We supply groundskeeping dealers, who sell, hire out and repair machines for sports clubs and parks.
They ask for a battery robotic lawn mower for pitches and open turf that works without a wire in the ground.

1. Volume: 600 a year.
2. It cuts a strip at least 370 mm wide, without an uncut line in it. Cutting height is set by remote command anywhere from 25 to 60 mm.
3. It follows uneven turf without scalping it.
4. It finds its way by satellite with RTK correction, and reports over a mobile network.
5. It mows for 2 hours on a charge and is full again within 70 minutes.
6. It docks at our present station: two sprung shoes at 190 mm centres, which press upwards with 10 N each and reach 75 mm above the ground. The station charges a 25.6 V battery at 9 A.
7. It drives at 0.9 m/s or more on level turf and climbs slopes of 25%.
8. It is no more than 1,000 mm long, 800 mm wide and 350 mm high, and no heavier than 30 kg, so that it fits a dealer's van and two people can lift it.
9. It meets EN 50636-2-107. The blades stand still within 2 s of a stop command or of the machine being lifted, and a restart takes a deliberate act.
10. It notices obstacles before it touches them. A bump at full speed into a post does no damage.
11. It stays outdoors all season, in rain, sun and wet clippings.
12. A groundsman changes blades with one hand tool. A dealer reaches the electronics with ordinary workshop tools, and can replace any worn piece on its own.

The maker has a general machine and sheet-metal shop with welding and assembly, and regular suppliers for castings, forgings, plastics, rubber, extrusions, springs, coatings, circuit boards and drives.

The designer's answer:

**What slope, turf and two hours ask for**

I plan on 25 kg, or 245 N. On a 25% slope the weight pulls back with 59 N. Wet grass adds about a tenth of the weight, so the wheels must push with some 84 N. A stuck machine pushes until its tyres slip, at about 150 N. That is my load for anything that catches the ground. A bump at 1 m/s carries ½ × 25 × 1² = 12.5 J.

**One wide disc or two small ones**

A single disc for 370 mm has its tips at a radius of 185 mm. At 3,000 rpm they run at 58 m/s, and one wide deck bridges hollows and scalps crests. Two discs with a tip radius of 116 mm run at 36 m/s, so each gram of blade carries two fifths of the energy, and each disc follows its own ground.

Side by side, their circles would leave an uncut line. I stagger them by 165 mm along the machine and 187 mm across. The circles then overlap by 46 mm across the strip and still clear each other by about 17 mm. The strip is 187 + 233 = 420 mm.

**Steering and drive**

A steered axle needs its own actuator and room to turn. Two driven rear wheels and two front casters turn on the spot with two motors.

The climb needs 84 N × 0.131 m / 2 = 5.5 N m a wheel. Each gearmotor gives 7 N m rated and 18 N m peak. At 440 degrees a second the 262 mm tyre runs at 1.0 m/s.

The wheel hangs on the gearbox's 12 mm shaft, with the tyre's middle 68 mm from the gearbox face. With the whole weight on two wheels, 123 N × 68 mm / 170 mm³ = 49 MPa, reversed at every turn. Even annealed, 420 stainless steel endures about 160 MPa of this under a clamped hub, which leaves room for shocks. Whether the gearbox's own bearings stand this overhung load all season is to be tested. A clamping bush rated at 50 N m locks the hub without a keyway.

**The electrical box is the frame**

A moulded chassis would need one very large tool for 600 a year. A separate welded frame would repeat the walls that the electronics need anyway. So a folded trough of 2 mm aluminium, closed by welded 5 mm end plates, carries the wheel motors, the boards and the battery tray.

Two rails of 20 × 30 × 2 mm tube run ahead to a folded 3 mm front plate with the casters. With half the weight on the casters and their wheels swung ahead, 61 N × 503 mm / 1,420 mm³ gives 22 MPa in each rail at the box.

Sheet pieces are laser-cut and folded, with press-in nuts, so a change needs no new tool.

**Letting each cutting head float**

A belt from a fixed motor would have to follow the float. Instead each disc sits directly on a sealed 50 W motor in a case sawn from an extrusion. Two moulded stays, 100 mm long, trail each case from the frame as a parallelogram, so the disc stays level.

A diagonal spring takes most of the weight. At a 45 mm cut it pulls 29 N, which lifts 29 × 38 / 112 = 9.8 N of a head estimated at 15 N. About 5 N is left for the strap, or for the turf when a head rides up.

Under the blades a ribbed disc turns freely on a bearing and acts as a skid, and a dome closes it below.

**Setting the height without holding the heads down**

A lead screw on each head needs two motors kept in step, or a drive between the screws, and a head fixed to its nut cannot ride up. I hang both heads on straps from one cross shaft. Straps only pull, so a head can rise over a bump.

With both springs broken the shaft needs 30 N × 18.5 mm = 0.56 N m, which is 0.38 N m at the drum. The worm gearmotor gives 1.5 N m and locks itself. The 50 mm range takes 155 degrees of the shaft, read by a magnetic encoder on its end.

A plug at each end, held by one M4 cross screw with thread lock, locates the shaft. Glued in, the plugs would trap the reels and bushes, which could then only be replaced together with the shaft.

**A shell that feels a bump**

Injection tools for an 870 mm shell do not suit this volume. I vacuum-form 5 mm ASA sheet to a 3 mm wall. The raised tool puts the accurate side inside, where the studs seat. Outer edges need radii of about 6.5 mm, and the openings are routed.

Four studs snap into rubber columns. The shell can shift 7 mm before its lip meets rubber buffers, and magnetic sensors at the columns see the shift. A full-speed bump goes mainly through the nose buffers, so the nose brackets are 5 mm plate. Two ultrasonic sensors look ahead.

The caster legs slide 10 mm in their hubs. When the nose is lifted they drop, and a sensor beside each leg's top reports it.

**Stopping, power and leads**

The stop button works two Hall switches. Each clears a latch that holds one of two relays in series. The first relay drops at once and the second about 3 s later. Meanwhile the drive cards stay awake and short the windings to brake. Only the start key sets the latches again.

The battery's 24 cells, three abreast, hold 3.2 Ah each, which makes 25.6 V × 9.6 Ah = 246 Wh. Cells of 2.85 Ah would make 219 Wh, or 2.0 h at 110 W with no reserve. Rolling takes about 35 W and electronics 10 W. Out of 110 W that leaves 65 W for two cutters rated at 100 W together.

Two nickel-plated bronze skis behind the shell's lip meet the station's shoes. They feed the battery through an ideal diode, so they are dead away from the station.

Leads leave the box through glands. Those to the front follow the right rail, and each head has one cable in a loose loop. Motors, battery, computer with RTK receiver, antenna, sensors and bearings are bought.

**Building and servicing it**

The box comes first with its motors and seals, then boards, rails, front plate and casters. The heads are built on the bench and hung from below. The height drive, lid, wheels and battery follow, and the shell is pressed on last.

For service the shell's studs pull out of the rubber columns and one plug frees the ultrasonic sensors. Eight screws release the lid, and its leads have slack to raise it. Blade screws are reached with a hexagon key through 13 mm holes in the free disc.

**Check against the brief**

- Volume: met; every process suits 600 a year.
- Strip and height: met, 420 mm and 20 to 70 mm.
- Scalping: to be tested. At a 20 mm cut the dome is only 4 mm above the soil.
- Satellite guidance and reporting: equipment fitted; accuracy to be tested.
- Two hours: to be tested. 246 Wh / 110 W is 2.2 h, and heavy grass or an aged battery shortens it. It falls to 246 Wh / 122 W = 2.0 h if the two wheel brakes, still to come, draw 12 W together, which is the most they may take.
- Charging: 9.6 Ah / 9 A is 64 minutes, or 67 with the electronics on; the slower end of the charge is to be tested.
- Station: the contacts fit, at 190 mm centres and 68.5 mm above the ground, 6.5 mm below the shoes' reach. But the shell's lip, at 67 mm, must first press the shoes down by 8 mm. I have still to ask the buyer whether they slope enough for that, both ways; if not, the lip needs two notches.
- Speed: met, 1.0 m/s.
- Slope: motor torque is met. Grip is to be tested: with an estimated seven tenths of the weight on the rear wheels, the tyres need a friction of about 0.5.
- Size: met, 870 × 700 × 311 mm. Mass: met on the 25 kg estimate.
- Standard and 2 s stop: missed on slopes, otherwise to be tested. There is no mechanical wheel brake, so a stopped mower can creep down a slope. Before release each wheel motor needs a spring-applied brake that holds 6 N m at the wheel without power, against 59 N × 0.131 m / 2 = 3.9 N m on a 25% slope; it draws current while driving. It belongs behind the motor, where the drive card leaves only 6 mm. A new place for these two cards, the run of their leads and the brakes' feed have still to be worked out. After the stop button only the start key restarts the mower; that it is also needed after a lift is not shown yet.
- Obstacles: to be tested. Bumps: probably missed. Over 7 mm of shift and at most 9 mm of rubber, an evenly rising force peaks at 1.6 kN for 12.5 J. That is 130 N m at the front plate's fold, 83 mm higher. The 3 mm sheet yields at 290 N m per metre, so 450 mm of its 520 mm width would have to share what two brackets bring in. The flange needs gussets beside them before a test.
- Weather: seals, glands and a vent are in place; to be tested.
- Service: met. On the height shaft too each worn piece is replaced on its own: once the end plugs are unscrewed, the reels and the supports with their bushes slide off.

The wheel brakes and the flange's gussets are not in the model yet.

design.py (build123d, millimetres) builds the pieces and their assembly, and ends with product, the parts list, where each made piece names the folder of its shop programs. Its other words: bodies: what moves as one, the first standing still; joins: how the copies of a body hold; joints: a tree, each at 0 in the pose drawn; stops: copies that meet at the end of a range; loops: pins that close a linkage; couples: gears, screws, belts and cables; rolls: how it runs on the floor; springs: their two ends; cables: drawn only; order: each copy with the way it comes from, and how far; show: about six seconds of the product at work; along: threaded on before the wire is fixed; slings: cloth or cord fast to two bodies; yearly: how many are made in a year; spec: the ratings, loads, sizes and flows of such a product; drives: what moves each axis. Part 1 of 4:

FILE: design.py
"""X runs to the tail from the rear axle, the left side is -y."""

import functools
import math

from build123d import *


# ---------------------------------------------------------------- sizes: shell
WALL = 3
SKIRT_Z, LIP_Z, TAIL_Z = 43, 67, 109
FOOT_Z = 30  # where the formed sheet leaves the tool, below the trim line
SKIRT_RAMP = (-527, -388)
SIDE_DRAFT, WALL_DRAFT, SHOULDER_SLOPE, TAIL_DRAFT = 3, 4, 37, 4
STEP_Z, LEDGE_Z, CREASE_Z = 79, 99, 176
# Plan outlines: height, nose, half width, corner radius, radius of the front
SKIRT = (SKIRT_Z, -675, 350, 123, 2400)
LEDGE = (STEP_Z, -663, 338, 111, 2400)
FLANK = (LEDGE_Z, -638, 326, 110, 1800)
TAIL_X, TAIL_STEP_X, TAIL_STEP_Z = 180, 194, 139
DECK_APEX, DECK_R_ALONG, DECK_R_ACROSS = (20, 266), 6200, 3400
ARCH_CENTRE, ARCH_R, ARCH_INNER, ARCH_CONE, ARCH_FLARE = (2, 114), 180, 253, 3.5, 27
OPENING_R, OPENING_Z, OPENING_CORNERS = 137, 128, (8, 18)
POD_CENTRE, POD_R, POD_HALF, POD_FACE, POD_DRAFT = (-428, 158, 231), 80, 66, -452, 2
POD_EDGE, RIM_EDGE = 7, 6.5  # radii that the 5 mm sheet can be drawn over
PLINTH_X, PLINTH_HALF, PLINTH_Z, PLINTH_RAMP, PLINTH_SLOPE = (-146, 128), 84, 273, 24, 50
HATCH_X, HATCH_HALF = (-69, 98), 62
PAD_X, PAD_D, PAD_H = -101, 24, 3
DIMPLE_X, DIMPLE_D, DIMPLE_H = 113, 18, 2
FRONT_STUD = (-512, 115)
SONAR_Z, SONAR_HOLE = 276, 44

# ---------------------------------------------------------------- sizes: rear wheels (z outward from the rim's face)
WHEEL_Z, RIM_Y, SPOKE_ANGLE, SPOKES = 131, 331, 13, 6
RIM_R, RIM_LIP_R, CREST_R, CREST_H, DISH_R, DISH_H = 114, 108, 87, 4, 57, -13
POCKET_APEX, POCKET_FLOOR, POCKET_DEPTH, POCKET_SPREAD = 59, 82, -25, 24
RIM_WIDTH, WEB, BEAD, RIM_DRAFT = 56, 4, 1, 0.3
RIM_KEYS, RIM_KEY = 12, (4, 24)  # they drive the tyre: width, length behind the bead
TYRE_R, TYRE_PROUD, LUGS, LUG_ANGLE, LUG_ROOT, LUG_TOP = 128, 2, 24, 8, 16, 12
RING_D, RING_BORE, RING_T, RING_PCD = 100, 58, 3, 84
SUNK_HEAD = (10.4, 9.3)  # ISO 2009 M5: countersink, head
HUB_FACE, HUB_SEAT = -19, -24
HUB_FLANGE_T, HUB_BOSS_D, HUB_BACK = 8, 46, -40
BUSH_D, BUSH_PCD, BUSH_ANGLE, AXLE_D = 32, 23, -11, 12
BUSH_L = 26

# ---------------------------------------------------------------- sizes: casters
SWIVEL, SWIVEL_ANGLE, CASTER_R, CASTER_RIM_R, CASTER_W, CASTER_CAP_D = (-525, 221), -22, 45, 31, 32, 40
TRAIL, LEG_D, LEG_BEND, LEG_SIDE, LEG_KNEE_Z = 30, 12, 18, 46, 104
CASTER_HUB_D, CASTER_HUB_H, CASTER_FLANGE, CASTER_SPIGOT, CASTER_BOLTS = 30, 26, (60, 9), (20, 21), 46
SWIVEL_BUSH, CASTER_DROP = (14, 10, 20, 1), 10  # outside, length, flange, its thickness; how far a leg falls when the nose is lifted
CASTER_CORE_W, COLLAR, COLLAR_PIN = 24, (17, 10), (3, 16)
CASTER_BEARING, DISC_BEARING = (12, 28, 8), (10, 26, 8)  # 6001-2RS and 6000-2RS: bore, outside, width
RACE, SHOULDER, PRESS_IN_PLASTIC = 5.1, 4, 0.1  # on a bearing's diameters: its inner ring, the shoulder behind it, its seat

# ---------------------------------------------------------------- sizes: frame
THIN, SHEET, PLATE = 2, 3, 5
BOX_X, BOX_Z, BOX_HALF, BOX_FLANGE = (-74, 54), (96, 196), 235, 22
FOAM, FOAM_SET = 6, 4  # free and squeezed
SLEEVE = (4.3, 7, FOAM_SET)  # what the screws through foam, rubber and plastic tighten on: bore, outside, length
RUBBER, RUBBER_SET = 1, 0.8  # free and squeezed
LID_Z = BOX_Z[1] + FOAM_SET
LID_TOP = LID_Z + SHEET
LID_SCREWS = [(x, y) for x in (BOX_X[0] - 12, BOX_X[1] + 12) for y in (-216, -72, 72, 216)]
TONGUE_X, TONGUE_HALF = (-130, 142), 36
RAIL_Y, RAIL_Z = BOX_HALF + PLATE, 168  # inner face and underside
RAIL_X, RAIL_W, RAIL_H, RAIL_WALL = (-566, 56), 20, 30, 2
RAIL_MID_Y, RAIL_MID_Z = RAIL_Y + RAIL_W / 2, RAIL_Z + RAIL_H / 2
RAIL_BOX_X, RAIL_PLATE_X = (-52, 32), (-549, -450, -355)
SUPPORT_BOLT_X = {-1: (-283, -160), 1: (-283, -243)}  # left and right
FRONT_X, FRONT_Z, FRONT_DROP, FRONT_RISE = (-570, -335), RAIL_Z - SHEET, 118, 186
NOTCH_X, NOTCH_HALF, FRONT_WINDOW = -480, 57, (-430, 100, 60, 200)
GRIP_HALF, GRIP_REACH, GRIP_DROP, GRIP_D, GRIP_Z = 60, 36, 66, 12, 150  # a hand takes it from under the nose
INSULATOR, INSULATOR_NOTCH, INSULATOR_BOLT_Z = (224, 84, 141), 144, 130  # width, lower and upper edge; room for the fingers
CONTACT_Y, CONTACT_W, CONTACT_T, CONTACT_BOLT_Z = 95, 24, 1, (92, 106)
CONTACT_FOOT_Z, CONTACT_TIP = LIP_Z + 2, (-625, 79)  # sheltered behind the lip
BUFFER, BUFFER_Z = (6.5, 25, 20), 82  # bore, outside, width; the shell's lip lands on them after 7 mm
NOSE_BUFFER, SIDE_BUFFER = (-636.5, 131), (-390, 315)
NOSE_BOLT_Z, SIDE_BOLT_Y, NOSE_BOLT_X, SIDE_BOLT_X = (150, 126), (176, 224), -7, -3  # the brackets' bolts
CONTACT_SLEEVE, TERMINAL_T, TERMINAL_BARREL = (5.3, 8, PLATE), 0.8, (10, 13)  # the barrel: offset, length
GEARBOX, GEARBOX_SPIGOT, GEARBOX_PCD, WHEEL_MOTOR = (52, 62), (26, 4), 40, (57, 55)
SEAL_PLATE, SEAL_PCD, SEAL_RECESS, SEAL_BOSS, LIP_SEAL = (72, 8), 61, (50, 5.5), (32, 15), (22, 7)
BATTERY, BATTERY_PLAY = (84, 220, 76), 0.5  # 24 cells of size 26650
BATTERY_X = BOX_X[1] + BATTERY_PLAY + BATTERY[0] / 2
BATTERY_TOP = BOX_Z[0] + FOAM_SET + BATTERY[2]
TRAY_X, TRAY_HALF, TRAY_LIP, CLAMP_W, CLAMP_BOLT_Y = 12, 138, 12, 32, 128
TRAY_SCREWS = [(x, y) for x in (25, 41) for y in (-126, 126)]

# ---------------------------------------------------------------- sizes: cutting heads (z up from the blades)
CUT, CUT_RANGE = 45, (20, 70)
HEADS = ((-365, -93.5), (-200, 93.5))  # front and rear: circles of 233 that cut 420
BLADE, BLADE_PIVOT_R, BLADE_HEEL, BLADE_BEVEL, BLADE_PLAY = (42, 18, 0.8), 85, 11, 20, 0.3
BLADE_BUSH = (13, 1, 7.5)  # flange, its thickness, sleeve
DISC_R, DISC_Z, DISC_CROWN_Z, DISC_WALL, DISC_PCD = 97, 2, 11, 3, 46
FREE_R, FREE_Z, FREE_WALL, FREE_BEARING_Z, DOME_R, DOME_Z, DOME_PCD = 98, -10, 3, -6, 36, -16, 60
FREE_LIP, FREE_RIBS, FREE_RIB_T = (5, 2.5), 12, 1.8  # the upturned rim: width, rise
FREE_RIB_TOP = [(15, -0.5), (50, -2.5), (75, -3.5)]  # radius and height: the ribs end inside the blade screws' circle
DISC_HUB = {"flange": (58, 6), "boss": (26, 32), "pilot": 18, "neck": 14, "set screw": 26}
SPINDLE_D, SPINDLE_FLAT, SPINDLE_SHOULDER, SPINDLE_TAP = 10, 4, (14, 4.5), 12
CUTTER_MOTOR, CUTTER_SPIGOT, CUTTER_PCD = (57, 38), 22, 40
CASE, CASE_R, CASE_WALL, CASE_L, CASE_PORT, FLOOR_Z = 86, 8, 2.5, 70, 35, 37
CASE_Z = FLOOR_Z + SHEET + RUBBER_SET
CAP_Z = CASE_Z + CASE_L + RUBBER_SET
CAP_TOP = CAP_Z + SHEET
CAP_GLAND_Y, CAP_CARD_Y, CAP_TONGUE, STRAP_BOLTS = 24, -13, 46, [(58, 0), (70, 0)]
STAY_L, STAY_W, STAY_EYE, STAY_SLOT, STAY_BRIDGE, PIVOT_D = 100, 55.4, 17, 20, 16, 10
CHEEKS, EAR_T, EAR_X, EAR_Z, PIVOT_Z = 56, SHEET, -58, (50, 88), (110, 148)  # lower and upper
BRACKET_X, BRACKET_BOLT = (-32, 12), (-21, 14)  # from the pivots
PIVOT_SEAT, PIVOT_EYE, SPRING_GROOVE = PIVOT_D + 0.02, PIVOT_D + 0.2, (7, 3)  # reamed in the cheeks; in the stays; for the spring's hook
SPRING = {"wire": 1.2, "outer": 12, "active_coils": 34, "free_length": 63}  # with 4 N of initial tension it lifts 9 to 10 N of a head's 15


def stay_angle(cut):
    """How far the stays rise toward the head at a cutting height."""
    return math.degrees(math.asin((cut + EAR_Z[1] - PIVOT_Z[1]) / STAY_L))


STAY_RUN = STAY_L * math.cos(math.radians(stay_angle(CUT)))
PIVOT_X = [x + EAR_X - STAY_RUN for x, _ in HEADS]
SPRING_DROP = PIVOT_Z[1] - CUT - EAR_Z[0]
SPRING_HOOK = SPRING_GROOVE[0] / 2 + SPRING["wire"]  # each hook bears on the far side of its shaft; lengths are over the hooks
SPRING_L = math.hypot(STAY_RUN, SPRING_DROP) + 2 * SPRING_HOOK

# ---------------------------------------------------------------- sizes: height drive
STRAP_W, STRAP_T, REEL_R, DRUM_R, REEL_FLANGE = 20, 1, 18, 12, (3, 2)  # flange: height, width
STRAP_X = (HEADS[0][0] + HEADS[1][0]) / 2
STRAP_REACH = STRAP_X - HEADS[0][0]
SHAFT_X, SHAFT_Z, SHAFT_D, SHAFT_WALL, SHAFT_HALF = STRAP_X + REEL_R + STRAP_T / 2, 218, 20, 4, RAIL_Y + 2
DRUM_AT, DRUM_SHAFT_D, DRUM_FLAT = (-195, -195, 220), 8, 3
REEL_Y = (HEADS[0][1], HEADS[1][1], DRUM_AT[1])
REEL_SCREW, DRUM_SCREW = (45, 45, 220), -80  # where the straps are screwed on, degrees up from the tail
SHAFT_BUSH, SHAFT_PLUG, PLUG_SEAT = (23, 11.5, 30, 1.5), (26, 3, 28), (12.5, 30)
PLUG_SCREW = 23  # from the shaft's end, clear of the bush and the drive strap's reel
SUPPORT_X, SUPPORT_TOP = {-1: (-297, -146), 1: (-297, -230)}, 241
WORM_BOX, WORM_BOLTS = (58, 26, 40), [(x, z) for x in (-7, 35) for z in (-14, 14)]
ANGLE_SENSOR_BOLT = 24

# ---------------------------------------------------------------- sizes: shell mounts, console, electrics
STUD_L, STUD_FLANGE, STUD_NECK, STUD_BEAD = 24, (18, 4), 10, 13
MAGNET_SEAT, STUD_MAGNET_L = (6.1, 3), 6  # for magnets of 6 x 3 and 6 x 6
MOUNT_H, MOUNT_FOOT, MOUNT_BOLT, MOUNT_SET = 46, (20, 4.8), 24, SLEEVE[2]
MOUNT_TURNS = (-45, 45, 180, 0)  # where each mount's sensor stands, degrees from the tail: on their diagonals the front pair also feel a bump from the side
SENSOR, SENSOR_BOLT, SENSOR_STAND, DROP_STAND, SENSOR_Z = (24, 14, 6), 8, 30, 20, 40
CONSOLE_X, CONSOLE_HALF, CONSOLE_STEP_X, CONSOLE_TOP, CONSOLE_DECK, CONSOLE_WALL = (-62, 88), 54, -4, 268, 246, 2.5
CONSOLE_FOOT, TOWER_Y, SWITCH_AT = SLEEVE[2], (-CONSOLE_HALF, 20), (-32, 37)  # the main switch stands beside the keypad, in the hatch
CONSOLE_SCREWS = [(x, y) for x in (-45, 35) for y in (-62, 62)]
STOP_X, STOP_HALF, STOP_Z, STOP_PIVOT, STOP_LUG_Y = (-1, 85), 46, (252, 270), (11, 253), 42.8
STOP_FACE_X, STOP_NOSE_Z = 28, 262  # the face begins well behind the hinge
STOP_SPRING = {"wire": 0.6, "outer": 6, "active_coils": 13, "free_length": 28}
STOP_SPRING_AT, STOP_SENSOR_AT, STOP_MAGNET_Z = (50, 32), (66, 15), 260.5  # each magnet comes down over the Hall element in its sensor's middle
STANDOFF_L, CAP_STANDOFF_L, BOARD_T = 12, 8, 1.6
MAIN_BOARD, MAIN_X, MAIN_HOLES = (108, 128), -10, [(x, y) for x in (-49, 49) for y in (-59, 59)]
CARD, CARD_Y, CARD_HOLES = (56, 44), 90, [(x, y) for x in (-24, 24) for y in (-18, 18)]
CARD_PLUGS = {"supply": (12.5, 15.8), "phases": (11, -1), "hall": (-11.5, 17.8), "control": (-24, 0)}
CARD_ROWS, CARD_PLUG_X = {"right": 1, "rear": -11, "front": -23, "left": -35}, {"supply": 23.5, "control": 8}  # on the main board
MAIN_PLUGS = {"battery": (28, 57.5), "thermistor": (41.3, 57.5), "switch": (-9, 48.2), "charge": (-38.7, 57.5), "height": (26, -59), "front mounts": (-49, -26), "rear mounts": (-23.5, -59),
              "casters": (-1.5, -59), "sonars": (-49, -41), "angle": (-12.5, -59), "console": (-49, -8.5), "computer": (-36, -59)}
COMPUTER, COMPUTER_AT, COMPUTER_HOLES = (84, 64, 18), (-10, -160), [(x, y) for x in (-47, 47) for y in (-24, 24)]
ANTENNA_AT, SOCKET_AT = (-10, 180), (-530, 0)
FRONT_GLANDS = {"front head": (-60, 16), "rear head": (60, 16), "charge": (200, 16), "sensors": (160, 20), "sonars": (120, 12), "height": (-110, 12)}
GLAND_Z, VENT_Y, BATTERY_GLAND = 172, -200, (192, 160)
LID_GLANDS = {"console": (20, 0, 16), "switch": (-42, -30, 16), "rear sensors": (-40, 110, 16)}
HARNESS, HARNESS_R, TIES_X = (229.5, 198), 7, (-322, -190)  # the bundle along the right rail


# ---------------------------------------------------------------- helpers
UP, DOWN, AHEAD, ASTERN, LEFT, RIGHT = (0, 0, 1), (0, 0, -1), (-1, 0, 0), (1, 0, 0), (0, -1, 0), (0, 1, 0)
ON_FLOOR = (Align.CENTER, Align.CENTER, Align.MIN)
CLEAR = {3: 3.4, 4: 4.5, 5: 5.5, 6: 6.6}
CLINCH = {3: (4.2, 6.3, 1.5), 4: (5.4, 7.9, 2), 6: (8.7, 11, 4)}  # shank, body, height
BLIND = {4: (6.4, 8, 5.2, 11.2, 5.7), 6: (8.7, 11, 7.8, 14.3, 6.4)}  # closed clinch nuts: shank, head, barrel, length, end of the thread
STANDOFF_D, CLINCH_STUD_D = 4.2, 4  # holes for self-clinching stand-offs M3 and studs M4


def tan(degrees):
    return math.tan(math.radians(degrees))


def sec(degrees):
    return 1 / math.cos(math.radians(degrees))


def polar(r, degrees):
    return r * math.cos(math.radians(degrees)), r * math.sin(math.radians(degrees))


def circle_of(pcd, count, start=0):
    return [polar(pcd / 2, start + k * 360 / count) for k in range(count)]


def facing(point, way, x=None):
    """A place at point with its z along way."""
    return Plane(point, x_dir=x or (RIGHT if abs(way[0]) > 0.9 else ASTERN), z_dir=way).location


def half_section(points, rounds=()):
    """A half section (r, z) to revolve about z; rounds: (number of the corner, radius)."""
    with BuildSketch(Plane.XZ) as section:
        Polygon(*points, align=None)
        for corner, radius in rounds:
            fillet(section.vertices().sort_by_distance((*points[corner], 0))[0], radius)
    return section.sketch


def band(plane, path, t):
    """The section of a sheet of thickness t on its middle line."""
    sides = [path.offset_2d(t / 2, side=side, closed=False) for side in (Side.LEFT, Side.RIGHT)]
    with BuildSketch(plane) as section:
        with BuildLine():
            add(sides)
            for end in (path @ 0, path @ 1):
                Line(*(side.vertices().sort_by_distance(end)[0] for side in sides))
        make_face()
    return section.sketch


def folded(plane, corners, t, radius=None):
    """The section of a folded sheet; the inside radius is one thickness unless it is given."""
    with BuildLine() as path:
        FilletPolyline(*corners, radius=(radius or t) + t / 2)
    return band(plane, path.wire(), t)


def bores(d, places, length):
    """Cutters for holes along z of each place, reaching length / 2 to each side."""
    return [(p if isinstance(p, Location) else Pos(*p)) * Solid.make_cylinder(d / 2, length, Plane.XY.offset(-length / 2)) for p in places]


def block(x, y, z):
    """A box between two values of x, of y and of z."""
    return Solid.make_box(*(abs(b - a) for a, b in (x, y, z)), Plane((min(x), min(y), min(z))))


def rod(d, z0, z1, at=(0, 0)):
    return Solid.make_cylinder(d / 2, abs(z1 - z0), Plane((*at, min(z0, z1))))


# ---------------------------------------------------------------- shell
def deck_z(x, y, inset=0):
    across = DECK_R_ACROSS - math.sqrt((DECK_R_ACROSS - inset) ** 2 - y * y)
    return DECK_APEX[1] - DECK_R_ALONG + math.sqrt((DECK_R_ALONG - across) ** 2 - (x - DECK_APEX[0]) ** 2)


def plan(outline, z, shrink, tail):
    """One of the shell's plan outlines at height z, drawn in by shrink."""
    _, nose, half, corner, front = outline
    centre, side = nose + front, half - corner
    turn = math.degrees(math.asin(side / (front - corner)))
    x, y = polar(front - shrink, 180 - turn)
    start = (centre + x, y)
    end = (centre + polar(front - corner, 180 - turn)[0], half - shrink)
    with BuildSketch(Plane.XY.offset(z)) as sketch:
        with BuildLine():
            ThreePointArc(start, (nose + shrink, 0), (start[0], -start[1]))
            RadiusArc(start, end, corner - shrink)
            RadiusArc((end[0], -end[1]), (start[0], -start[1]), corner - shrink)
            Polyline(end, (tail, end[1]), (tail, -end[1]), (end[0], -end[1]))
        make_face()
    return sketch.sketch


def tier(outline, draft, inset, top, tail, bottom=20):
    """A drafted prism on a plan outline."""
    with BuildPart() as part:
        extrude(plan(outline, bottom, inset * sec(draft) - (outline[0] - bottom) * tan(draft), tail), top - bottom, dir=(0, 0, 1), taper=draft)
    return part.part


def creases(shape, convex):
    """The sharp edges of a solid above its foot: the ridges or the valleys."""
    foot, sides = shape.bounding_box().min.Z, {}
    for face in shape.faces():
        for edge in face.edges():
            sides.setdefault(edge, []).append((face, edge))
    found = []
    for edge, pair in sides.items():
        if len(pair) == 2 and (point := edge @ 0.5).Z > foot + 0.1:
            a, b = (face.normal_at(point) for face, _ in pair)
            if a.get_angle(b) > 1 and (a.cross(b).dot(pair[0][1] % 0.5) > 0) == convex:
                found.append(edge)
    return found


def tail_plane(x, inset):
    return Plane((x - inset * sec(TAIL_DRAFT), 0, TAIL_STEP_Z), z_dir=(1, 0, tan(TAIL_DRAFT)))


def hull(inset):
    """Flanks, shoulders and crowned deck, running on past the tail."""
    z, nose, half, corner, front = FLANK
    lean = (CREASE_Z - z) * tan(WALL_DRAFT)
    shoulder = (CREASE_Z, nose + lean, half - lean, corner - lean, front - lean)
    with BuildPart() as part:
        add(tier(FLANK, WALL_DRAFT, inset, 280, 300))
        add(tier(shoulder, SHOULDER_SLOPE, inset, 280, 450), mode=Mode.INTERSECT)
        fillet([e for e in creases(part.part, True) if abs((e @ 0.5).Z - CREASE_Z) < 5 and (e @ 0.5).X < 200], 20 - inset)
        with BuildSketch(Plane.YZ.offset(DECK_APEX[0])) as crown:
            with Locations((0, DECK_APEX[1] - DECK_R_ACROSS)):
                Circle(DECK_R_ACROSS - inset)
            Rectangle(800, 800, mode=Mode.INTERSECT)
        swing = Axis((DECK_APEX[0], 0, DECK_APEX[1] - DECK_R_ALONG), (0, 1, 0))
        revolve(crown.sketch.rotate(swing, -8), swing, 12, mode=Mode.INTERSECT)
        fillet([e for e in creases(part.part, True) if (e @ 0.5).Z > 220 and (e @ 0.5).X < 250], 16 - inset)
    return part.part


def arch_outline(y, inset):
    """The wheel arch seen from the side, at a distance y from the middle."""
    x, z = ARCH_CENTRE
    r = ARCH_R + (SKIRT[2] - 10 - y) * tan(ARCH_CONE) - inset * sec(ARCH_CONE)
    (fx, fz), (bx, bz) = polar(r, SIDE_DRAFT), polar(r, ARCH_FLARE)
    front, back = (x - fx, z + fz), (x + bx, z + bz)
    with BuildSketch(Plane.XZ.offset(-y)) as sketch:
        with BuildLine():
            ThreePointArc(front, (x, z + r), back)
            Polyline(back, (back[0] + back[1] * tan(ARCH_FLARE), 0), (front[0] - front[1] * tan(SIDE_DRAFT), 0), front)
        make_face()
    return sketch.sketch


def arch(inset):
    """The right wheel arch, a little too wide: the skirt's side trims it."""
    with BuildPart() as part:
        extrude(arch_outline(230, inset), 130, dir=(0, 1, 0), taper=ARCH_CONE)
        split(bisect_by=Plane((0, ARCH_INNER + inset * sec(8), 290), z_dir=(0, 1, -tan(8))), keep=Keep.TOP)
        fillet([e for e in creases(part.part, True) if (e @ 0.5).Y < 300], 8 - inset)
    return part.part


def pod(inset):
    """The right sonar pod: a flattened dome with an upright face."""
    x, y, z = POD_CENTRE
    with BuildPart() as part:
        with BuildSketch(Plane((x, y, z), x_dir=(0, 0, -1), z_dir=(-1, 0, 0))) as half:
            Ellipse(POD_R - inset, POD_HALF - inset)
            split(bisect_by=Plane.YZ)
        revolve(axis=Axis((x, y, z), (0, 1, 0)))
        split(bisect_by=Plane((POD_FACE + inset * sec(POD_DRAFT), y, z), z_dir=(1, 0, -tan(POD_DRAFT))))
        fillet(creases(part.part, True), POD_EDGE - inset)
    return part.part


def plinth(inset):
    """The low platform round the hatch."""
    top, depth = PLINTH_Z - inset, 16
    front, back = PLINTH_X[0] + inset * tan(PLINTH_RAMP / 2), PLINTH_X[1] - inset * tan(PLINTH_RAMP / 2)
    half, run, flank = PLINTH_HALF - inset * tan(PLINTH_SLOPE / 2), depth / tan(PLINTH_RAMP), depth / tan(PLINTH_SLOPE)
    with BuildPart() as part:
        with BuildSketch(Plane.XZ):
            Polygon((front - run, top - depth), (back + run, top - depth), (back, top), (front, top), align=None)
        extrude(amount=150, both=True)
        with BuildSketch(Plane.YZ):
            Polygon((-half - flank, top - depth), (half + flank, top - depth), (half, top), (-half, top), align=None)
        extrude(amount=300, both=True, mode=Mode.INTERSECT)
        fillet([e for e in creases(part.part, True) if (e @ 0.5).Z < top - 1], 14 - inset)
        fillet(creases(part.part, True), 6 - inset)
        for x, d, rise in ((PAD_X, PAD_D, PAD_H), (DIMPLE_X, DIMPLE_D, -DIMPLE_H)):
            r = d / 2 - math.copysign(inset * tan(15), rise)
            with BuildSketch(Plane.XZ.shift_origin((x, 0, top))):
                Polygon((0, 0), (r + abs(rise) / tan(30), 0), (r, rise), (0, rise), align=None)
            revolve(axis=Axis((x, 0, 0), (0, 0, 1)), mode=Mode.ADD if rise > 0 else Mode.SUBTRACT)
    return part.part


def ledge(inset):
    """The upper step of the lip."""
    with BuildPart() as part:
        add(tier(LEDGE, WALL_DRAFT, inset, LEDGE_Z - inset, 0, FOOT_Z))
        fillet([e for e in part.edges().group_by(Axis.Z)[-1] if (e @ 0.5).X < -1], 7 - inset)
    return part.part


def tail_step(inset):
    with BuildPart() as part:
        with Locations((100, 0, FOOT_Z)):
            Box(150, 740, TAIL_STEP_Z - inset - FOOT_Z, align=(Align.MIN, Align.CENTER, Align.MIN))
        split(bisect_by=Plane((TAIL_STEP_X - inset * sec(WALL_DRAFT), 0, TAIL_STEP_Z), z_dir=(1, 0, tan(WALL_DRAFT))), keep=Keep.BOTTOM)
        fillet(part.edges().group_by(Axis.Z)[-1].sort_by(Axis.X)[-1], 8 - inset)
    return part.part


def both(shape):
    return [shape, shape.mirror(Plane.XZ)]


def blends(shape):
    """The valleys that get a blend: all but the shallow ones on the plinth."""
    return [e for e in creases(shape, False) if (e @ 0.5).Z < PLINTH_Z - DIMPLE_H - WALL - 0.5]


@functools.cache
def skin(inset):
    """The shell as a solid body, drawn in by inset: 0 gives the outside, WALL the forming tool."""
    with BuildPart() as part:
        add(hull(inset))
        add(both(arch(inset)))
        split(bisect_by=Plane.XY.offset(FOOT_Z))
        fillet(creases(part.part, False), 9 + inset)
        split(bisect_by=tail_plane(TAIL_X, inset), keep=Keep.BOTTOM)
        fillet([e for e in creases(part.part, True) if abs((e @ 0.5).Y) < 355], 12 - inset)
        add([*both(pod(inset)), plinth(inset)])
        fillet(blends(part.part), 4 + inset)
        add(ledge(inset))
        fillet(blends(part.part), 5 + inset)
        with Locations((0, 0, FOOT_Z)):
            Box(700, 740, STEP_Z - inset - FOOT_Z, align=(Align.MAX, Align.CENTER, Align.MIN))
        add(tail_step(inset))
        Box(1500, 708, 700, mode=Mode.INTERSECT)
        fillet(blends(part.part), 3.5 + inset)
        add(tier(SKIRT, SIDE_DRAFT, inset, 330, 300), mode=Mode.INTERSECT)
        fillet([e for e in creases(part.part, True) if abs((e @ 0.5).Y) > 300 or (e @ 0.5).Z < LEDGE_Z], RIM_EDGE - inset)
    return part.part


def stud_seats():
    """Where the four studs meet the shell's inside, with z along the deck's normal."""
    x, y = FRONT_STUD
    seats = []
    for side in (-y, y):
        z = deck_z(x, side, WALL)
        seats.append(Plane((x, side, z), x_dir=(1, 0, (DECK_APEX[0] - x) / DECK_R_ALONG), z_dir=((x - DECK_APEX[0]) / DECK_R_ALONG, side / DECK_R_ACROSS, 1)))
    return seats + [Plane.XY.shift_origin((0, 0, 0)).moved(Pos(x, 0, PLINTH_Z - WALL + rise)) for x, rise in ((PAD_X, PAD_H), (DIMPLE_X, -DIMPLE_H))]


def sonar_seats():
    """The middles of the pods' faces, with z pointing ahead."""
    x = POD_FACE + (SONAR_Z - POD_CENTRE[2]) * tan(POD_DRAFT)
    return [Plane((x, y, SONAR_Z), x_dir=(0, 1, 0), z_dir=(-1, 0, tan(POD_DRAFT))) for y in (-POD_CENTRE[1], POD_CENTRE[1])]


def hem_line():
    """The shell's lower edge seen from the side, from nose to tail, with the wheel opening."""
    with BuildLine() as line:
        FilletPolyline((-700, LIP_Z), (SKIRT_RAMP[0], LIP_Z), (SKIRT_RAMP[1], SKIRT_Z), (-200, SKIRT_Z), radius=40)
        FilletPolyline((-200, SKIRT_Z), (-OPENING_R, SKIRT_Z), (-OPENING_R, OPENING_Z), radius=OPENING_CORNERS[0])
        ThreePointArc((-OPENING_R, OPENING_Z), (0, OPENING_Z + OPENING_R), (OPENING_R, OPENING_Z))
        FilletPolyline((OPENING_R, OPENING_Z), (OPENING_R, TAIL_Z), (220, TAIL_Z), radius=OPENING_CORNERS[1])
    return line.wire()


def make_shell():
    with BuildPart() as part:
        add(skin(0))
        add(skin(WALL), mode=Mode.SUBTRACT)
        with BuildSketch(Plane.XZ) as waste:
            with BuildLine():
                add(hem_line())
                Polyline((220, TAIL_Z), (220, 0), (-700, 0), (-700, LIP_Z))
            make_face()
        with BuildSketch(Plane.XZ) as low:
            add(waste.sketch)
            Rectangle(1500, 2 * OPENING_Z, mode=Mode.INTERSECT)
        extrude(low.sketch, 400, both=True, mode=Mode.SUBTRACT)
        add(both(extrude(Pos(0, -400, 0) * waste.sketch, 100, dir=(0, 1, 0), mode=Mode.PRIVATE)), mode=Mode.SUBTRACT)
        with BuildSketch(Plane.XY.offset(PLINTH_Z + 1)):
            with Locations((sum(HATCH_X) / 2, 0)):
                RectangleRounded(HATCH_X[1] - HATCH_X[0], 2 * HATCH_HALF, 8)
        extrude(amount=-WALL - 2, mode=Mode.SUBTRACT)
        with Locations(*stud_seats()):
            Cylinder(3.3, 4 * WALL, mode=Mode.SUBTRACT)
        with Locations(*sonar_seats()):
            Cylinder(SONAR_HOLE / 2, 4 * WALL, mode=Mode.SUBTRACT)
    return part.part


# ---------------------------------------------------------------- rear wheels
def wheel_face(drop, reach):
    """All that lies behind the wheel's dished and pocketed face, set back by drop."""
    with BuildPart() as pocket:
        revolve(half_section([(0, POCKET_DEPTH), (POCKET_FLOOR + 2, POCKET_DEPTH), (2 * RIM_LIP_R - POCKET_FLOOR - 2, -POCKET_DEPTH), (0, -POCKET_DEPTH)]))
        for side in (-1, 1):
            floor = Vector(POCKET_FLOOR - 2, 0, POCKET_DEPTH)
            normal = (Vector(POCKET_APEX, 0, DISH_H) - floor).cross(Vector(*polar(RIM_LIP_R, side * POCKET_SPREAD), 0) - floor) * -side
            split(bisect_by=Plane(floor, z_dir=normal))
    with BuildPart() as part:
        revolve(half_section([(0, -70), (reach, -70), (reach, 0), (RIM_LIP_R + 1, 0), (CREST_R, CREST_H), (DISH_R, DISH_H), (0, DISH_H)]))
        with PolarLocations(0, SPOKES, 180 / SPOKES):
            add(pocket.part, mode=Mode.SUBTRACT)
    return part.part.moved(Pos(0, 0, -drop))


def rim_line(r, width, bead):
    """A rim's outside from its face to its back, drafted both ways from the bead that holds the tyre."""
    mid = -width / 2
    return [(r, 0), (r + RIM_DRAFT, mid + 1.5 * bead), (r + RIM_DRAFT + bead, mid), (r + RIM_DRAFT, mid - 1.5 * bead), (r, -width)]


def gate_pad(r, bead, z, size):
    """A flat on the bead, where the gate is cut off."""
    return block((r - 1, r + RIM_DRAFT + bead), (-size[0] / 2, size[0] / 2), (z, z + size[1]))


def rim_keys(r):
    """The keys on a rim of radius r, as a sketch at its bead."""
    with BuildSketch(Plane.XY.offset(-RIM_WIDTH / 2)) as keys, PolarLocations(r + BEAD - 1.6, RIM_KEYS, 180 / RIM_KEYS):
        Rectangle(3, RIM_KEY[0])
    return keys.sketch


def make_rear_wheel():
    with BuildPart() as room:
        revolve(half_section([(0, -60), (RIM_R - 2.8, -60), (RIM_R - 3.5, 5), (0, 5)]))
        add(wheel_face(WEB, RIM_R), mode=Mode.INTERSECT)
        with PolarLocations(0, SPOKES):  # ribs behind the spokes
            with BuildSketch(Plane.YZ.offset(RING_PCD / 2)) as rib:
                Polygon((-0.9, HUB_SEAT + 1), (0.9, HUB_SEAT + 1), (1.2, 5), (-1.2, 5), align=None)
            add(extrude(rib.sketch, 75, mode=Mode.PRIVATE), mode=Mode.SUBTRACT)
        with PolarLocations(RING_PCD / 2, SPOKES), Locations((0, 0, HUB_SEAT)):
            Cone(5.5, 5.8, 12, align=ON_FLOOR, mode=Mode.SUBTRACT)
        with Locations((0, 0, HUB_SEAT)):
            Cone(RING_BORE / 2 + 3, RING_BORE / 2 + 3.3, 12, align=ON_FLOOR, mode=Mode.SUBTRACT)
    with BuildPart() as part:
        revolve(half_section([(0, 6), (RIM_R, 6), *rim_line(RIM_R, RIM_WIDTH, BEAD)[1:], (0, -RIM_WIDTH)]))
        add(wheel_face(0, 130), mode=Mode.INTERSECT)
        fillet(part.edges().filter_by(GeomType.CIRCLE).filter_by_position(Axis.Z, -0.1, 0.1).sort_by(SortBy.RADIUS)[-1], 1.5)
        add(room.part, mode=Mode.SUBTRACT)
        add(gate_pad(RIM_R, BEAD, -RIM_WIDTH / 2, (7, 2.6)))
        add([Solid.extrude_taper(-key, (0, 0, -RIM_KEY[1]), 0.6) for key in rim_keys(RIM_R + RIM_DRAFT).faces()])
        revolve(half_section([(0, 0), (RING_BORE / 2 + 0.25, 0), (RING_BORE / 2, HUB_SEAT), (0, HUB_SEAT)]), mode=Mode.SUBTRACT)
        add(bores(CLEAR[5], circle_of(RING_PCD, SPOKES), 60), mode=Mode.SUBTRACT)
    return part.part


TYRE_BORE, CASTER_TYRE_BORE, CASTER_BEAD = RIM_R - 2.5, CASTER_RIM_R - 0.6, 0.6  # radii as moulded: both tyres are stretched on by 2.5%


def tyre_seat(r, width, bead):
    """The groove in a tyre's straight bore, for the rim's bead."""
    return [(r, 1.5 * bead - width / 2), (r + bead, -width / 2), (r, -1.5 * bead - width / 2)]


def make_tyre():
    back, mid = -RIM_WIDTH - TYRE_PROUD, -RIM_WIDTH / 2
    with BuildPart() as part:
        outline = [(RIM_R + 1.5, TYRE_PROUD), (TYRE_BORE, -2), *tyre_seat(TYRE_BORE, RIM_WIDTH, BEAD), (TYRE_BORE, -RIM_WIDTH + 2), (RIM_R + 1.5, back), (TYRE_R - 0.5, back), (TYRE_R, mid), (TYRE_R - 0.5, TYRE_PROUD)]
        revolve(half_section(outline, [(7, 2), (9, 2)]))
        extrude(rim_keys(TYRE_BORE), RIM_WIDTH, dir=DOWN, mode=Mode.SUBTRACT)
        for way, start in ((1, LUG_ANGLE), (-1, LUG_ANGLE + 180 / LUGS)):
            with BuildSketch(Plane.XY.offset(mid)) as lugs:
                with PolarLocations(0, LUGS, start):
                    Polygon((TYRE_R - 3, -LUG_ROOT / 2 - 2), (WHEEL_Z, -LUG_TOP / 2), (WHEEL_Z, LUG_TOP / 2), (TYRE_R - 3, LUG_ROOT / 2 + 2), align=None)
                Circle(WHEEL_Z, mode=Mode.INTERSECT)
            add([Solid.extrude_taper(f if way > 0 else -f, (0, 0, way * (RIM_WIDTH / 2 - 1)), 0.6) for f in lugs.sketch.faces()])
    return part.part


def make_wheel_ring():
    with BuildPart() as part:
        with BuildSketch():
            Circle(RING_D / 2)
            Circle(RING_BORE / 2, mode=Mode.SUBTRACT)
        extrude(amount=RING_T)
        with Locations((0, 0, RING_T)), PolarLocations(RING_PCD / 2, SPOKES):
            CounterSinkHole(CLEAR[5] / 2, SUNK_HEAD[0] / 2, counter_sink_angle=90)
    return part.part


def make_wheel_hub():
    bore, pilot, flange, boss, under = BUSH_D / 2, RING_BORE / 2 - 0.1, RING_D / 2, HUB_BOSS_D / 2, HUB_SEAT - HUB_FLANGE_T
    with BuildPart() as part:
        revolve(half_section([(bore, HUB_FACE - 0.5), (bore + 0.5, HUB_FACE), (pilot - 0.5, HUB_FACE), (pilot, HUB_FACE - 0.5), (pilot, HUB_SEAT), (flange, HUB_SEAT), (flange, under), (boss, under), (boss, HUB_BACK), (bore, HUB_BACK)]))
        add(bores(5, circle_of(RING_PCD, SPOKES), 100), mode=Mode.SUBTRACT)
    return part.part


def make_clamping_bush():
    """Shaft-hub connector, 12 x 32, with its slit and jacking holes."""
    with BuildPart() as part:
        revolve(half_section([(AXLE_D / 2, -0.6), (AXLE_D / 2 + 0.6, 0), (BUSH_D / 2 - 0.4, 0), (BUSH_D / 2, -0.4), (BUSH_D / 2, -BUSH_L), (AXLE_D / 2, -BUSH_L)]))
        add(block((0, BUSH_D), (-0.6, 0.6), (1, -BUSH_L)).rotate(Axis.Z, 45), mode=Mode.SUBTRACT)
        for at in circle_of(BUSH_PCD, 4):
            add([rod(7.5, 0, -4, at), rod(4, 0, -BUSH_L, at)], mode=Mode.SUBTRACT)
        add([rod(3, 0, -8, polar(BUSH_PCD / 2, a)) for a in (122, 225, 328)], mode=Mode.SUBTRACT)
    return part.part


def make_gearmotor():
    """Brushless motor with a planetary gearbox; its flange is at z = 0."""
    (d, length), (motor_d, motor_l) = GEARBOX, WHEEL_MOTOR
    with BuildPart() as part:
        add([rod(d, 0, -length), rod(GEARBOX_SPIGOT[0], 0, GEARBOX_SPIGOT[1]), rod(motor_d, -length, -length - motor_l)])
        chamfer(part.edges().sort_by(Axis.Z)[0], 3)
        add(block((-9, 9), (motor_d / 2 - 3, motor_d / 2 + 6), (-length - motor_l + 6, -length - motor_l + 22)))
        add([rod(AXLE_D + 0.06, 10, -30), *(rod(5, 0, -12, at) for at in circle_of(GEARBOX_PCD, 4, 45))], mode=Mode.SUBTRACT)
    return part.part


AXLE_L = RIM_Y + DISH_H + RING_T - BOX_HALF


def make_gearmotor_shaft():
    with BuildPart() as part:
        add(rod(AXLE_D, -29.9, AXLE_L))
        chamfer(part.edges().sort_by(Axis.Z)[-1], 0.7)
        add(rod(4, AXLE_L, AXLE_L - 10), mode=Mode.SUBTRACT)
    return part.part


def make_seal_plate():
    (d, t), (recess, depth), (boss, top), (seal, width) = SEAL_PLATE, SEAL_RECESS, SEAL_BOSS, LIP_SEAL
    with BuildPart() as part:
        revolve(half_section([(recess / 2, 0), (d / 2, 0), (d / 2, t), (boss / 2, t), (boss / 2, top), (AXLE_D / 2 + 1, top), (AXLE_D / 2 + 1, depth + width), (seal / 2, depth + width), (seal / 2, depth + 0.5), (seal / 2 + 0.5, depth), (recess / 2, depth)]))
        add(bores(CLEAR[4], circle_of(SEAL_PCD, 4, 45), 40), mode=Mode.SUBTRACT)
    return part.part


def make_seal_gasket():
    with BuildPart() as part:
        with BuildSketch():
            Circle(SEAL_PLATE[0] / 2)
            Circle(SEAL_RECESS[0] / 2, mode=Mode.SUBTRACT)
            with PolarLocations(SEAL_PCD / 2, 4, 45):
                Circle(CLEAR[4] / 2, mode=Mode.SUBTRACT)
        extrude(amount=RUBBER)
    return part.part


# ---------------------------------------------------------------- casters
LEG_SHORT = 0.5  # the leg ends inside the wheel's bearings, so that the screw clamps their rings
SWIVEL_Z = (FRONT_Z - CASTER_HUB_H - SWIVEL_BUSH[3], FRONT_Z + CASTER_SPIGOT[1] + SWIVEL_BUSH[3])  # the bushes' flanges
LEG_TOP = SWIVEL_Z[1] + CASTER_DROP + COLLAR[1] + 5
LEG_PATH = [(0, 0, LEG_TOP), (0, 0, LEG_KNEE_Z), (TRAIL, LEG_SIDE, LEG_KNEE_Z), (TRAIL, LEG_SIDE, CASTER_R), (TRAIL, LEG_SHORT - CASTER_CORE_W / 2, CASTER_R)]
# One collar carries the nose, one backs the wheel, and the leg hangs on the third; their pins cross the leg where bending spares it
LEG_COLLARS = [facing((0, 0, SWIVEL_Z[0]), DOWN, RIGHT), facing((TRAIL, CASTER_CORE_W / 2, CASTER_R), RIGHT, ASTERN), facing((0, 0, LEG_TOP - 5), DOWN, RIGHT)]
LEG_TAP = 14


def bent_rod(path, d, radius):
    with BuildPart() as part:
        with BuildLine():
            line = FilletPolyline(*path, radius=radius)
        with BuildSketch(Plane(path[0], z_dir=Vector(path[1]) - Vector(path[0]))):
            Circle(d / 2)
        sweep(path=line)
    return part.part


def make_caster_leg():
    with BuildPart() as part:
        add(bent_rod(LEG_PATH, LEG_D, LEG_BEND))
        add([rod(MAGNET_SEAT[0], LEG_TOP, LEG_TOP - STUD_MAGNET_L), *bores(6, [facing(LEG_PATH[-1], LEFT)], 2 * LEG_TAP)], mode=Mode.SUBTRACT)
        add(bores(COLLAR_PIN[0], [at * facing((0, 0, COLLAR[1] / 2), ASTERN) for at in LEG_COLLARS], 20), mode=Mode.SUBTRACT)
    return part.part


def make_caster_collar():
    with BuildPart() as part:
        add(rod(COLLAR[0], 0, COLLAR[1]))
        add([rod(LEG_D + 0.1, 0, COLLAR[1]), *bores(COLLAR_PIN[0], [facing((0, 0, COLLAR[1] / 2), ASTERN)], 20)], mode=Mode.SUBTRACT)
    return part.part


SPACER_L = CASTER_CORE_W - 2 * CASTER_BEARING[2]


def make_bearing_spacer():
    with BuildPart() as part:
        add(rod(COLLAR[0], 0, SPACER_L))
        add(rod(LEG_D + 0.2, 0, SPACER_L), mode=Mode.SUBTRACT)
    return part.part


def make_caster_hub():
    """Its spigot stands up through the front plate, so that the two bushes lie far apart."""
    bore, (flange, t), (spigot, top), h = SWIVEL_BUSH[0] / 2, CASTER_FLANGE, CASTER_SPIGOT, CASTER_HUB_H
    with BuildPart() as part:
        revolve(half_section([(bore + LEAD_IN, top), (spigot / 2 - LEAD_IN, top), (spigot / 2, top - LEAD_IN), (spigot / 2, 0), (flange / 2, 0), (flange / 2, -t), (CASTER_HUB_D / 2, -t), (CASTER_HUB_D / 2, -h),
                              (bore + LEAD_IN, -h), (bore, LEAD_IN - h), (bore, top - LEAD_IN)]))
        add(bores(6, circle_of(CASTER_BOLTS, 2), 40), mode=Mode.SUBTRACT)
    return part.part


def flanged_bush(shaft, d, length, flange, t):
    """A plastic plain bearing; its flange stands on z = 0."""
    with BuildPart() as part:
        add([rod(flange, 0, t), rod(d + 0.06, t - length, 0)])
        add(rod(shaft + 0.2, -length, t), mode=Mode.SUBTRACT)
    return part.part


def bearing_seat(bearing):
    """The diameters of a bearing's seat in plastic, and of the shoulder behind it."""
    return bearing[1] - PRESS_IN_PLASTIC, bearing[1] - SHOULDER


CASTER_RIM_W, LEAD_IN = CASTER_W - 4, 0.5


def make_caster_wheel():
    (seat, shoulder), half, rim = (d / 2 for d in bearing_seat(CASTER_BEARING)), CASTER_CORE_W / 2, CASTER_RIM_W / 2
    inner, outside = SPACER_L / 2, [(r, z + rim) for r, z in rim_line(CASTER_RIM_R, CASTER_RIM_W, CASTER_BEAD)[:3]]
    upper = [(shoulder, 0), (shoulder + 0.2, inner), (seat, inner), (seat, half - LEAD_IN), (seat + LEAD_IN, half), (seat + 3, half), (seat + 3.4, 1.5), (CASTER_RIM_R - 3, 1.5), (CASTER_RIM_R - 2.6, rim), *outside]
    with BuildPart() as part:
        revolve(half_section(upper + [(r, -z) for r, z in upper[-2:0:-1]]))
        add(gate_pad(CASTER_RIM_R, CASTER_BEAD, 0, (4, 1.3)))
    return part.part


def make_caster_tyre():
    half, seat = CASTER_W / 2, [(r, z + CASTER_RIM_W / 2) for r, z in tyre_seat(CASTER_TYRE_BORE, CASTER_RIM_W, CASTER_BEAD)]
    upper = [*seat[1::-1], (CASTER_TYRE_BORE, CASTER_RIM_W / 2), (CASTER_RIM_R + 1, half), (CASTER_RIM_R + 5, half), (CASTER_RIM_R + 6, half - 1), (CASTER_R - 1, half - 1), (CASTER_R, 0)]
    with BuildPart() as part:
        revolve(half_section(upper + [(r, -z) for r, z in upper[-2:0:-1]], [(6, 5), (8, 5)]))
    return part.part


CASTER_CAP_H, CASTER_CAP_BOSS = 3, (16, 1)


def make_caster_cap():
    """Thread guard: it bears on the bearing's inner ring only."""
    r, boss, rise = CASTER_CAP_D / 2, CASTER_CAP_BOSS[0] / 2, CASTER_CAP_BOSS[1]
    with BuildPart() as part:
        revolve(half_section([(CLEAR[6] / 2, 0), (boss, 0), (boss, rise), (r, rise), (r, CASTER_CAP_H - 1), (r - 1, CASTER_CAP_H), (CLEAR[6] / 2, CASTER_CAP_H)]))
    return part.part


# ---------------------------------------------------------------- frame, in the machine's own coordinates
def front_gland(y):
    return facing((BOX_X[0], y, GLAND_Z), AHEAD)


BOX_GLANDS = {name: (front_gland(y), size) for name, (y, size) in FRONT_GLANDS.items()} | {"battery": (facing((BOX_X[1], *BATTERY_GLAND), ASTERN), 16), "vent": (front_gland(VENT_Y), 12)}
BOX_STANDOFFS = [(MAIN_X + x, y, BOX_Z[0]) for x, y in MAIN_HOLES] + [(x, side * CARD_Y + y, BOX_Z[0]) for side in (-1, 1) for x, y in CARD_HOLES]


def make_box():
    """The trough of the electrical box; the motor supports close its ends."""
    front, back, floor, top = BOX_X[0] + THIN / 2, BOX_X[1] - THIN / 2, BOX_Z[0] + THIN / 2, BOX_Z[1] - THIN / 2
    with BuildPart() as part:
        extrude(folded(Plane.XZ, [(BOX_X[0] - BOX_FLANGE, top), (front, top), (front, floor), (back, floor), (back, top), (BOX_X[1] + BOX_FLANGE, top)], THIN), BOX_HALF, both=True)
        add(bores(CLINCH[4][0], [(*p, top) for p in LID_SCREWS], 6) + bores(BLIND[4][0], [(*p, floor) for p in TRAY_SCREWS], 6), mode=Mode.SUBTRACT)
        add(bores(STANDOFF_D, BOX_STANDOFFS, 6), mode=Mode.SUBTRACT)
        add([bores(size + 0.2, [at], 6)[0] for at, size in BOX_GLANDS.values()], mode=Mode.SUBTRACT)
    return part.part


def make_motor_support():
    """End plate of the box, drawn about the axle."""
    with BuildPart() as part:
        with BuildSketch() as plate:
            with Locations((sum(BOX_X) / 2, BOX_Z[1] - WHEEL_Z)):
                Rectangle(BOX_X[1] - BOX_X[0] + 12, BOX_Z[1] - BOX_Z[0] + 6, align=(Align.CENTER, Align.MAX))
            fillet(plate.vertices().group_by(Axis.Y)[0], 8)
        extrude(amount=PLATE)
        add(bores(GEARBOX_SPIGOT[0] + 0.2, [(0, 0)], 20) + bores(CLEAR[5], circle_of(GEARBOX_PCD, 4, 45), 20) + bores(4, circle_of(SEAL_PCD, 4, 45), 20), mode=Mode.SUBTRACT)
        add(bores(BLIND[6][0], [(x, RAIL_MID_Z - WHEEL_Z) for x in RAIL_BOX_X], 20), mode=Mode.SUBTRACT)
    return part.part


def mount_bolts(x, y):
    return [(x, y - MOUNT_BOLT), (x, y + MOUNT_BOLT)]


def stud_length(k):
    return STUD_L - (PAD_H + DIMPLE_H if k == 3 else 0)


STUD_TIPS = [seat.from_local_coords((0, 0, -stud_length(k))) for k, seat in enumerate(stud_seats())]
MOUNTS = [(round(p.X, 1), round(p.Y, 1), z) for p, z in zip(STUD_TIPS, (RAIL_Z, RAIL_Z, LID_TOP, LID_TOP))]
LID_STANDOFFS = [(COMPUTER_AT[0] + x, COMPUTER_AT[1] + y, LID_TOP) for x, y in COMPUTER_HOLES]
LID_SPAN = (BOX_X[0] - BOX_FLANGE, BOX_X[1] + BOX_FLANGE)


def make_lid():
    """Its two tongues carry the rear shell mounts."""
    with BuildPart() as part:
        with BuildSketch(Plane.XY.offset(LID_Z)) as plate:
            with Locations((sum(LID_SPAN) / 2, 0)):
                Rectangle(LID_SPAN[1] - LID_SPAN[0], 2 * RAIL_Y)
            with Locations((sum(TONGUE_X) / 2, 0)):
                Rectangle(TONGUE_X[1] - TONGUE_X[0], 2 * TONGUE_HALF)
            fillet(plate.vertices(), 6)
        extrude(amount=SHEET)
        holes = [(CLEAR[4], LID_SCREWS), (BLIND[4][0], CONSOLE_SCREWS), (CLINCH_STUD_D, mount_bolts(*MOUNTS[2][:2]) + mount_bolts(*MOUNTS[3][:2])), (STANDOFF_D, [p[:2] for p in LID_STANDOFFS]),
                 (16.2, [ANTENNA_AT]), *((size + 0.2, [(x, y)]) for x, y, size in LID_GLANDS.values())]
        add([cutter for d, places in holes for cutter in bores(d, [(*p, LID_Z) for p in places], 10)], mode=Mode.SUBTRACT)
    return part.part

def make_lid_gasket():
    with BuildPart() as part:
        with BuildSketch():
            with Locations((sum(LID_SPAN) / 2, 0)):
                RectangleRounded(LID_SPAN[1] - LID_SPAN[0], 2 * RAIL_Y, 6)
                RectangleRounded(BOX_X[1] - BOX_X[0], 2 * BOX_HALF - 10, 6, mode=Mode.SUBTRACT)
            with Locations(*LID_SCREWS):
                Circle(SLEEVE[1] / 2 + 0.2, mode=Mode.SUBTRACT)
        extrude(amount=FOAM)
    return part.part


RAIL_ACCESS = 11  # the screws' heads pass through the outer wall and bear on the inner one


def rail_holes(side):
    """Each screw of a rail: where it meets the rail's axis, and the way that it comes from."""
    return [((x, 0, 0), (0, side, 0)) for x in RAIL_BOX_X + SUPPORT_BOLT_X[side]] + [((x, 0, 0), UP) for x in RAIL_PLATE_X]


def make_rail(side):
    with BuildPart() as part:
        with BuildSketch(Plane.YZ.offset(RAIL_X[0])):
            Rectangle(RAIL_W, RAIL_H)
            Rectangle(RAIL_W - 2 * RAIL_WALL, RAIL_H - 2 * RAIL_WALL, mode=Mode.SUBTRACT)
        extrude(amount=RAIL_X[1] - RAIL_X[0])
        for at, way in rail_holes(side):
            add([facing(at, way) * rod(RAIL_ACCESS, 0, 20), facing(at, way) * rod(CLEAR[6], 0, -20)], mode=Mode.SUBTRACT)
    return part.part


def make_rail_plug():
    w, h, inset = RAIL_W / 2, RAIL_H / 2, RAIL_WALL - 0.03
    with BuildPart() as part:
        add([block((-w, w), (-h, h), (0, 3)), block((inset - w, w - inset), (inset - h, h - inset), (-10, 0))])
        add(block((4 - w, w - 4), (4 - h, h - 4), (-10, 0)), mode=Mode.SUBTRACT)
    return part.part


CASTER_SCREWS = [(SWIVEL[0] + x, side * SWIVEL[1]) for side in (-1, 1) for x, _ in circle_of(CASTER_BOLTS, 2)]
BRACKET_SCREWS = [(x + BRACKET_BOLT[0], y + side * BRACKET_BOLT[1]) for x, (_, y) in zip(PIVOT_X, HEADS) for side in (-1, 1)]
RAIL_SCREWS = [(x, side * RAIL_MID_Y) for side in (-1, 1) for x in RAIL_PLATE_X]
GRIP_SCREWS = [(FRONT_X[0], side * GRIP_HALF, GRIP_Z) for side in (-1, 1)]
INSULATOR_SCREWS = [(FRONT_X[0], side * CONTACT_Y, INSULATOR_BOLT_Z) for side in (-1, 1)]
NOSE_SCREWS = [(FRONT_X[0], side * NOSE_BUFFER[1] + NOSE_BOLT_X, z) for side in (-1, 1) for z in NOSE_BOLT_Z]
SIDE_SCREWS = [(SIDE_BUFFER[0] - side * SIDE_BOLT_X, side * y) for side in (-1, 1) for y in SIDE_BOLT_Y]
FRONT_MOUNT_STUDS = [(x + dx, y + dy) for (x, y, _), turn in zip(MOUNTS[:2], MOUNT_TURNS) for dx, dy in circle_of(2 * MOUNT_BOLT, 2, turn + 90)]
CONTACT_LEAD_HOLE = (-548, 45, 14)


def make_front_plate():
    """It ties the rails together and carries the casters, both head brackets, the front mounts and the buffers."""
    mid, (front, back), wide = FRONT_Z + SHEET / 2, FRONT_X, RAIL_Y + RAIL_W
    with BuildPart() as part:
        extrude(folded(Plane.XZ, [(front + SHEET / 2, FRONT_DROP), (front + SHEET / 2, mid), (back - SHEET / 2, mid), (back - SHEET / 2, FRONT_RISE)], SHEET), wide, both=True)
        with BuildSketch(Plane.XY.offset(FRONT_Z - 1)):
            with Locations((NOTCH_X, HEADS[0][1])):
                RectangleRounded(200, 2 * NOTCH_HALF, 15, align=(Align.MIN, Align.CENTER))
            with Locations((back - 2 * SHEET - 2, -wide), (back - 2 * SHEET - 2, wide)):
                RectangleRounded(40, 2 * RAIL_W + 16, 2, align=(Align.MIN, Align.CENTER))
            x, y, length, width = FRONT_WINDOW
            with Locations((x - 10, y)):
                RectangleRounded(length, width, 15)
        extrude(amount=40, mode=Mode.SUBTRACT)
        holes = [(CLEAR[6], CASTER_SCREWS + BRACKET_SCREWS + SIDE_SCREWS), (CLINCH[6][0], RAIL_SCREWS), (CASTER_SPIGOT[0] + 0.2, [(SWIVEL[0], side * SWIVEL[1]) for side in (-1, 1)]),
                 (CLINCH_STUD_D, FRONT_MOUNT_STUDS), (12.2, [SOCKET_AT]), (CONTACT_LEAD_HOLE[2], [CONTACT_LEAD_HOLE[:2]])]
        add([cutter for d, places in holes for cutter in bores(d, [(*p, mid) for p in places], 6)], mode=Mode.SUBTRACT)
        add(bores(CLEAR[6], [facing(p, AHEAD) for p in GRIP_SCREWS + NOSE_SCREWS], 8) + bores(CLINCH[6][0], [facing(p, AHEAD) for p in INSULATOR_SCREWS], 8), mode=Mode.SUBTRACT)
    return part.part


def make_grommet():
    with BuildPart() as part:
        revolve(half_section([(4.75, -SHEET - 1.5), (8.2, -SHEET - 1.5), (8.2, -SHEET), (CONTACT_LEAD_HOLE[2] / 2, -SHEET), (CONTACT_LEAD_HOLE[2] / 2, 0), (9, 0), (9, 2), (4.75, 2)], [(1, 1), (6, 1.5)]))
    return part.part


GRIP_ARM, GRIP_BEND, GRIP_TAP = [(0, 0), (-GRIP_REACH, 0), (-GRIP_REACH, -GRIP_DROP)], 18, 14
GRIP_PATH = [(x, -GRIP_HALF, z) for x, z in GRIP_ARM] + [(x, GRIP_HALF, z) for x, z in GRIP_ARM[::-1]]


def make_grip():
    with BuildPart() as part:
        add(bent_rod(GRIP_PATH, GRIP_D, GRIP_BEND))
        add(bores(6, [facing(p, ASTERN) for p in (GRIP_PATH[0], GRIP_PATH[-1])], 2 * GRIP_TAP), mode=Mode.SUBTRACT)
    return part.part


def make_insulator():
    """Drawn flat: x across the machine, y up from the ground."""
    width, low, high = INSULATOR
    with BuildPart() as part:
        with BuildSketch():
            with Locations((0, (low + high) / 2)):
                Rectangle(width, high - low)
            Rectangle(INSULATOR_NOTCH, 2 * FRONT_DROP, mode=Mode.SUBTRACT)
            fillet(vertices(), 6)
        extrude(amount=PLATE)
        add(bores(CLEAR[6], [p[1:] for p in INSULATOR_SCREWS], 20) + bores(CONTACT_SLEEVE[1] + 0.2, [(side * CONTACT_Y, z) for side in (-1, 1) for z in CONTACT_BOLT_Z], 20), mode=Mode.SUBTRACT)
    return part.part


CONTACT_X = FRONT_X[0] - PLATE - CONTACT_T / 2


def make_contact():
    """A ski for the station's sprung shoe, which rises behind the lip."""
    line = [(CONTACT_X, CONTACT_BOLT_Z[1] + 8), (CONTACT_X, CONTACT_FOOT_Z), (CONTACT_TIP[0] + 20, CONTACT_FOOT_Z), CONTACT_TIP]
    with BuildPart() as part:
        extrude(folded(Plane.XZ, line, CONTACT_T, 4), CONTACT_W / 2, both=True)
        add(bores(CLEAR[5], [facing((CONTACT_X, 0, z), AHEAD) for z in CONTACT_BOLT_Z], 4), mode=Mode.SUBTRACT)
    return part.part


BUFFER_FOOT, BUFFER_HEEL, BUFFER_EYE = (17, 10), 12, 7  # the foot: from the buffer's middle, past its bolts
NOSE_BEND, NOSE_ARM, NOSE_WEB = 7.5, 20, (30, 18, 26)  # inside radius; the arm's depth; how far the web stands out at its top, heel and knee
NOSE_BRACKET = (NOSE_BOLT_Z[0] - NOSE_BOLT_Z[1], NOSE_BOLT_Z[0] - BUFFER_Z, FRONT_X[0] - NOSE_BUFFER[0], NOSE_BOLT_X, PLATE)  # from its first bolt: the second, the buffer's y and z; the bolts' x; thickness
SIDE_BRACKET = (SIDE_BOLT_Y[1] - SIDE_BOLT_Y[0], SIDE_BUFFER[1] - SIDE_BOLT_Y[0], FRONT_Z - BUFFER_Z, SIDE_BOLT_X, SHEET)


def buffer_bracket(pitch, y, z, bolt, t, arm, radius=None):
    """A foot on z = 0 with its bolts along y, and an arm through the given corners to the buffer's bolt."""
    (toe, past), web = BUFFER_FOOT, (BUFFER[2] + t) / 2
    with BuildPart() as part:
        extrude(folded(Plane.XZ, [(-toe, t / 2), (web, t / 2), (web, z + 20)], t, radius), y + 20, both=True)
        with BuildSketch(Plane.YZ) as side:
            Polygon((-past, BUFFER_HEEL), (-past, 0), (pitch + past, 0), (pitch + past, BUFFER_HEEL), *arm, align=None)
            fillet([side.vertices().sort_by_distance((*corner, 0))[0] for corner in arm], BUFFER_EYE - 1)
        extrude(amount=40, both=True, mode=Mode.INTERSECT)
        add(bores(CLINCH[6][0], [(bolt, 0), (bolt, pitch)], 2 * t) + bores(CLEAR[6], [facing((web, y, z), ASTERN)], 8), mode=Mode.SUBTRACT)
    return part.part
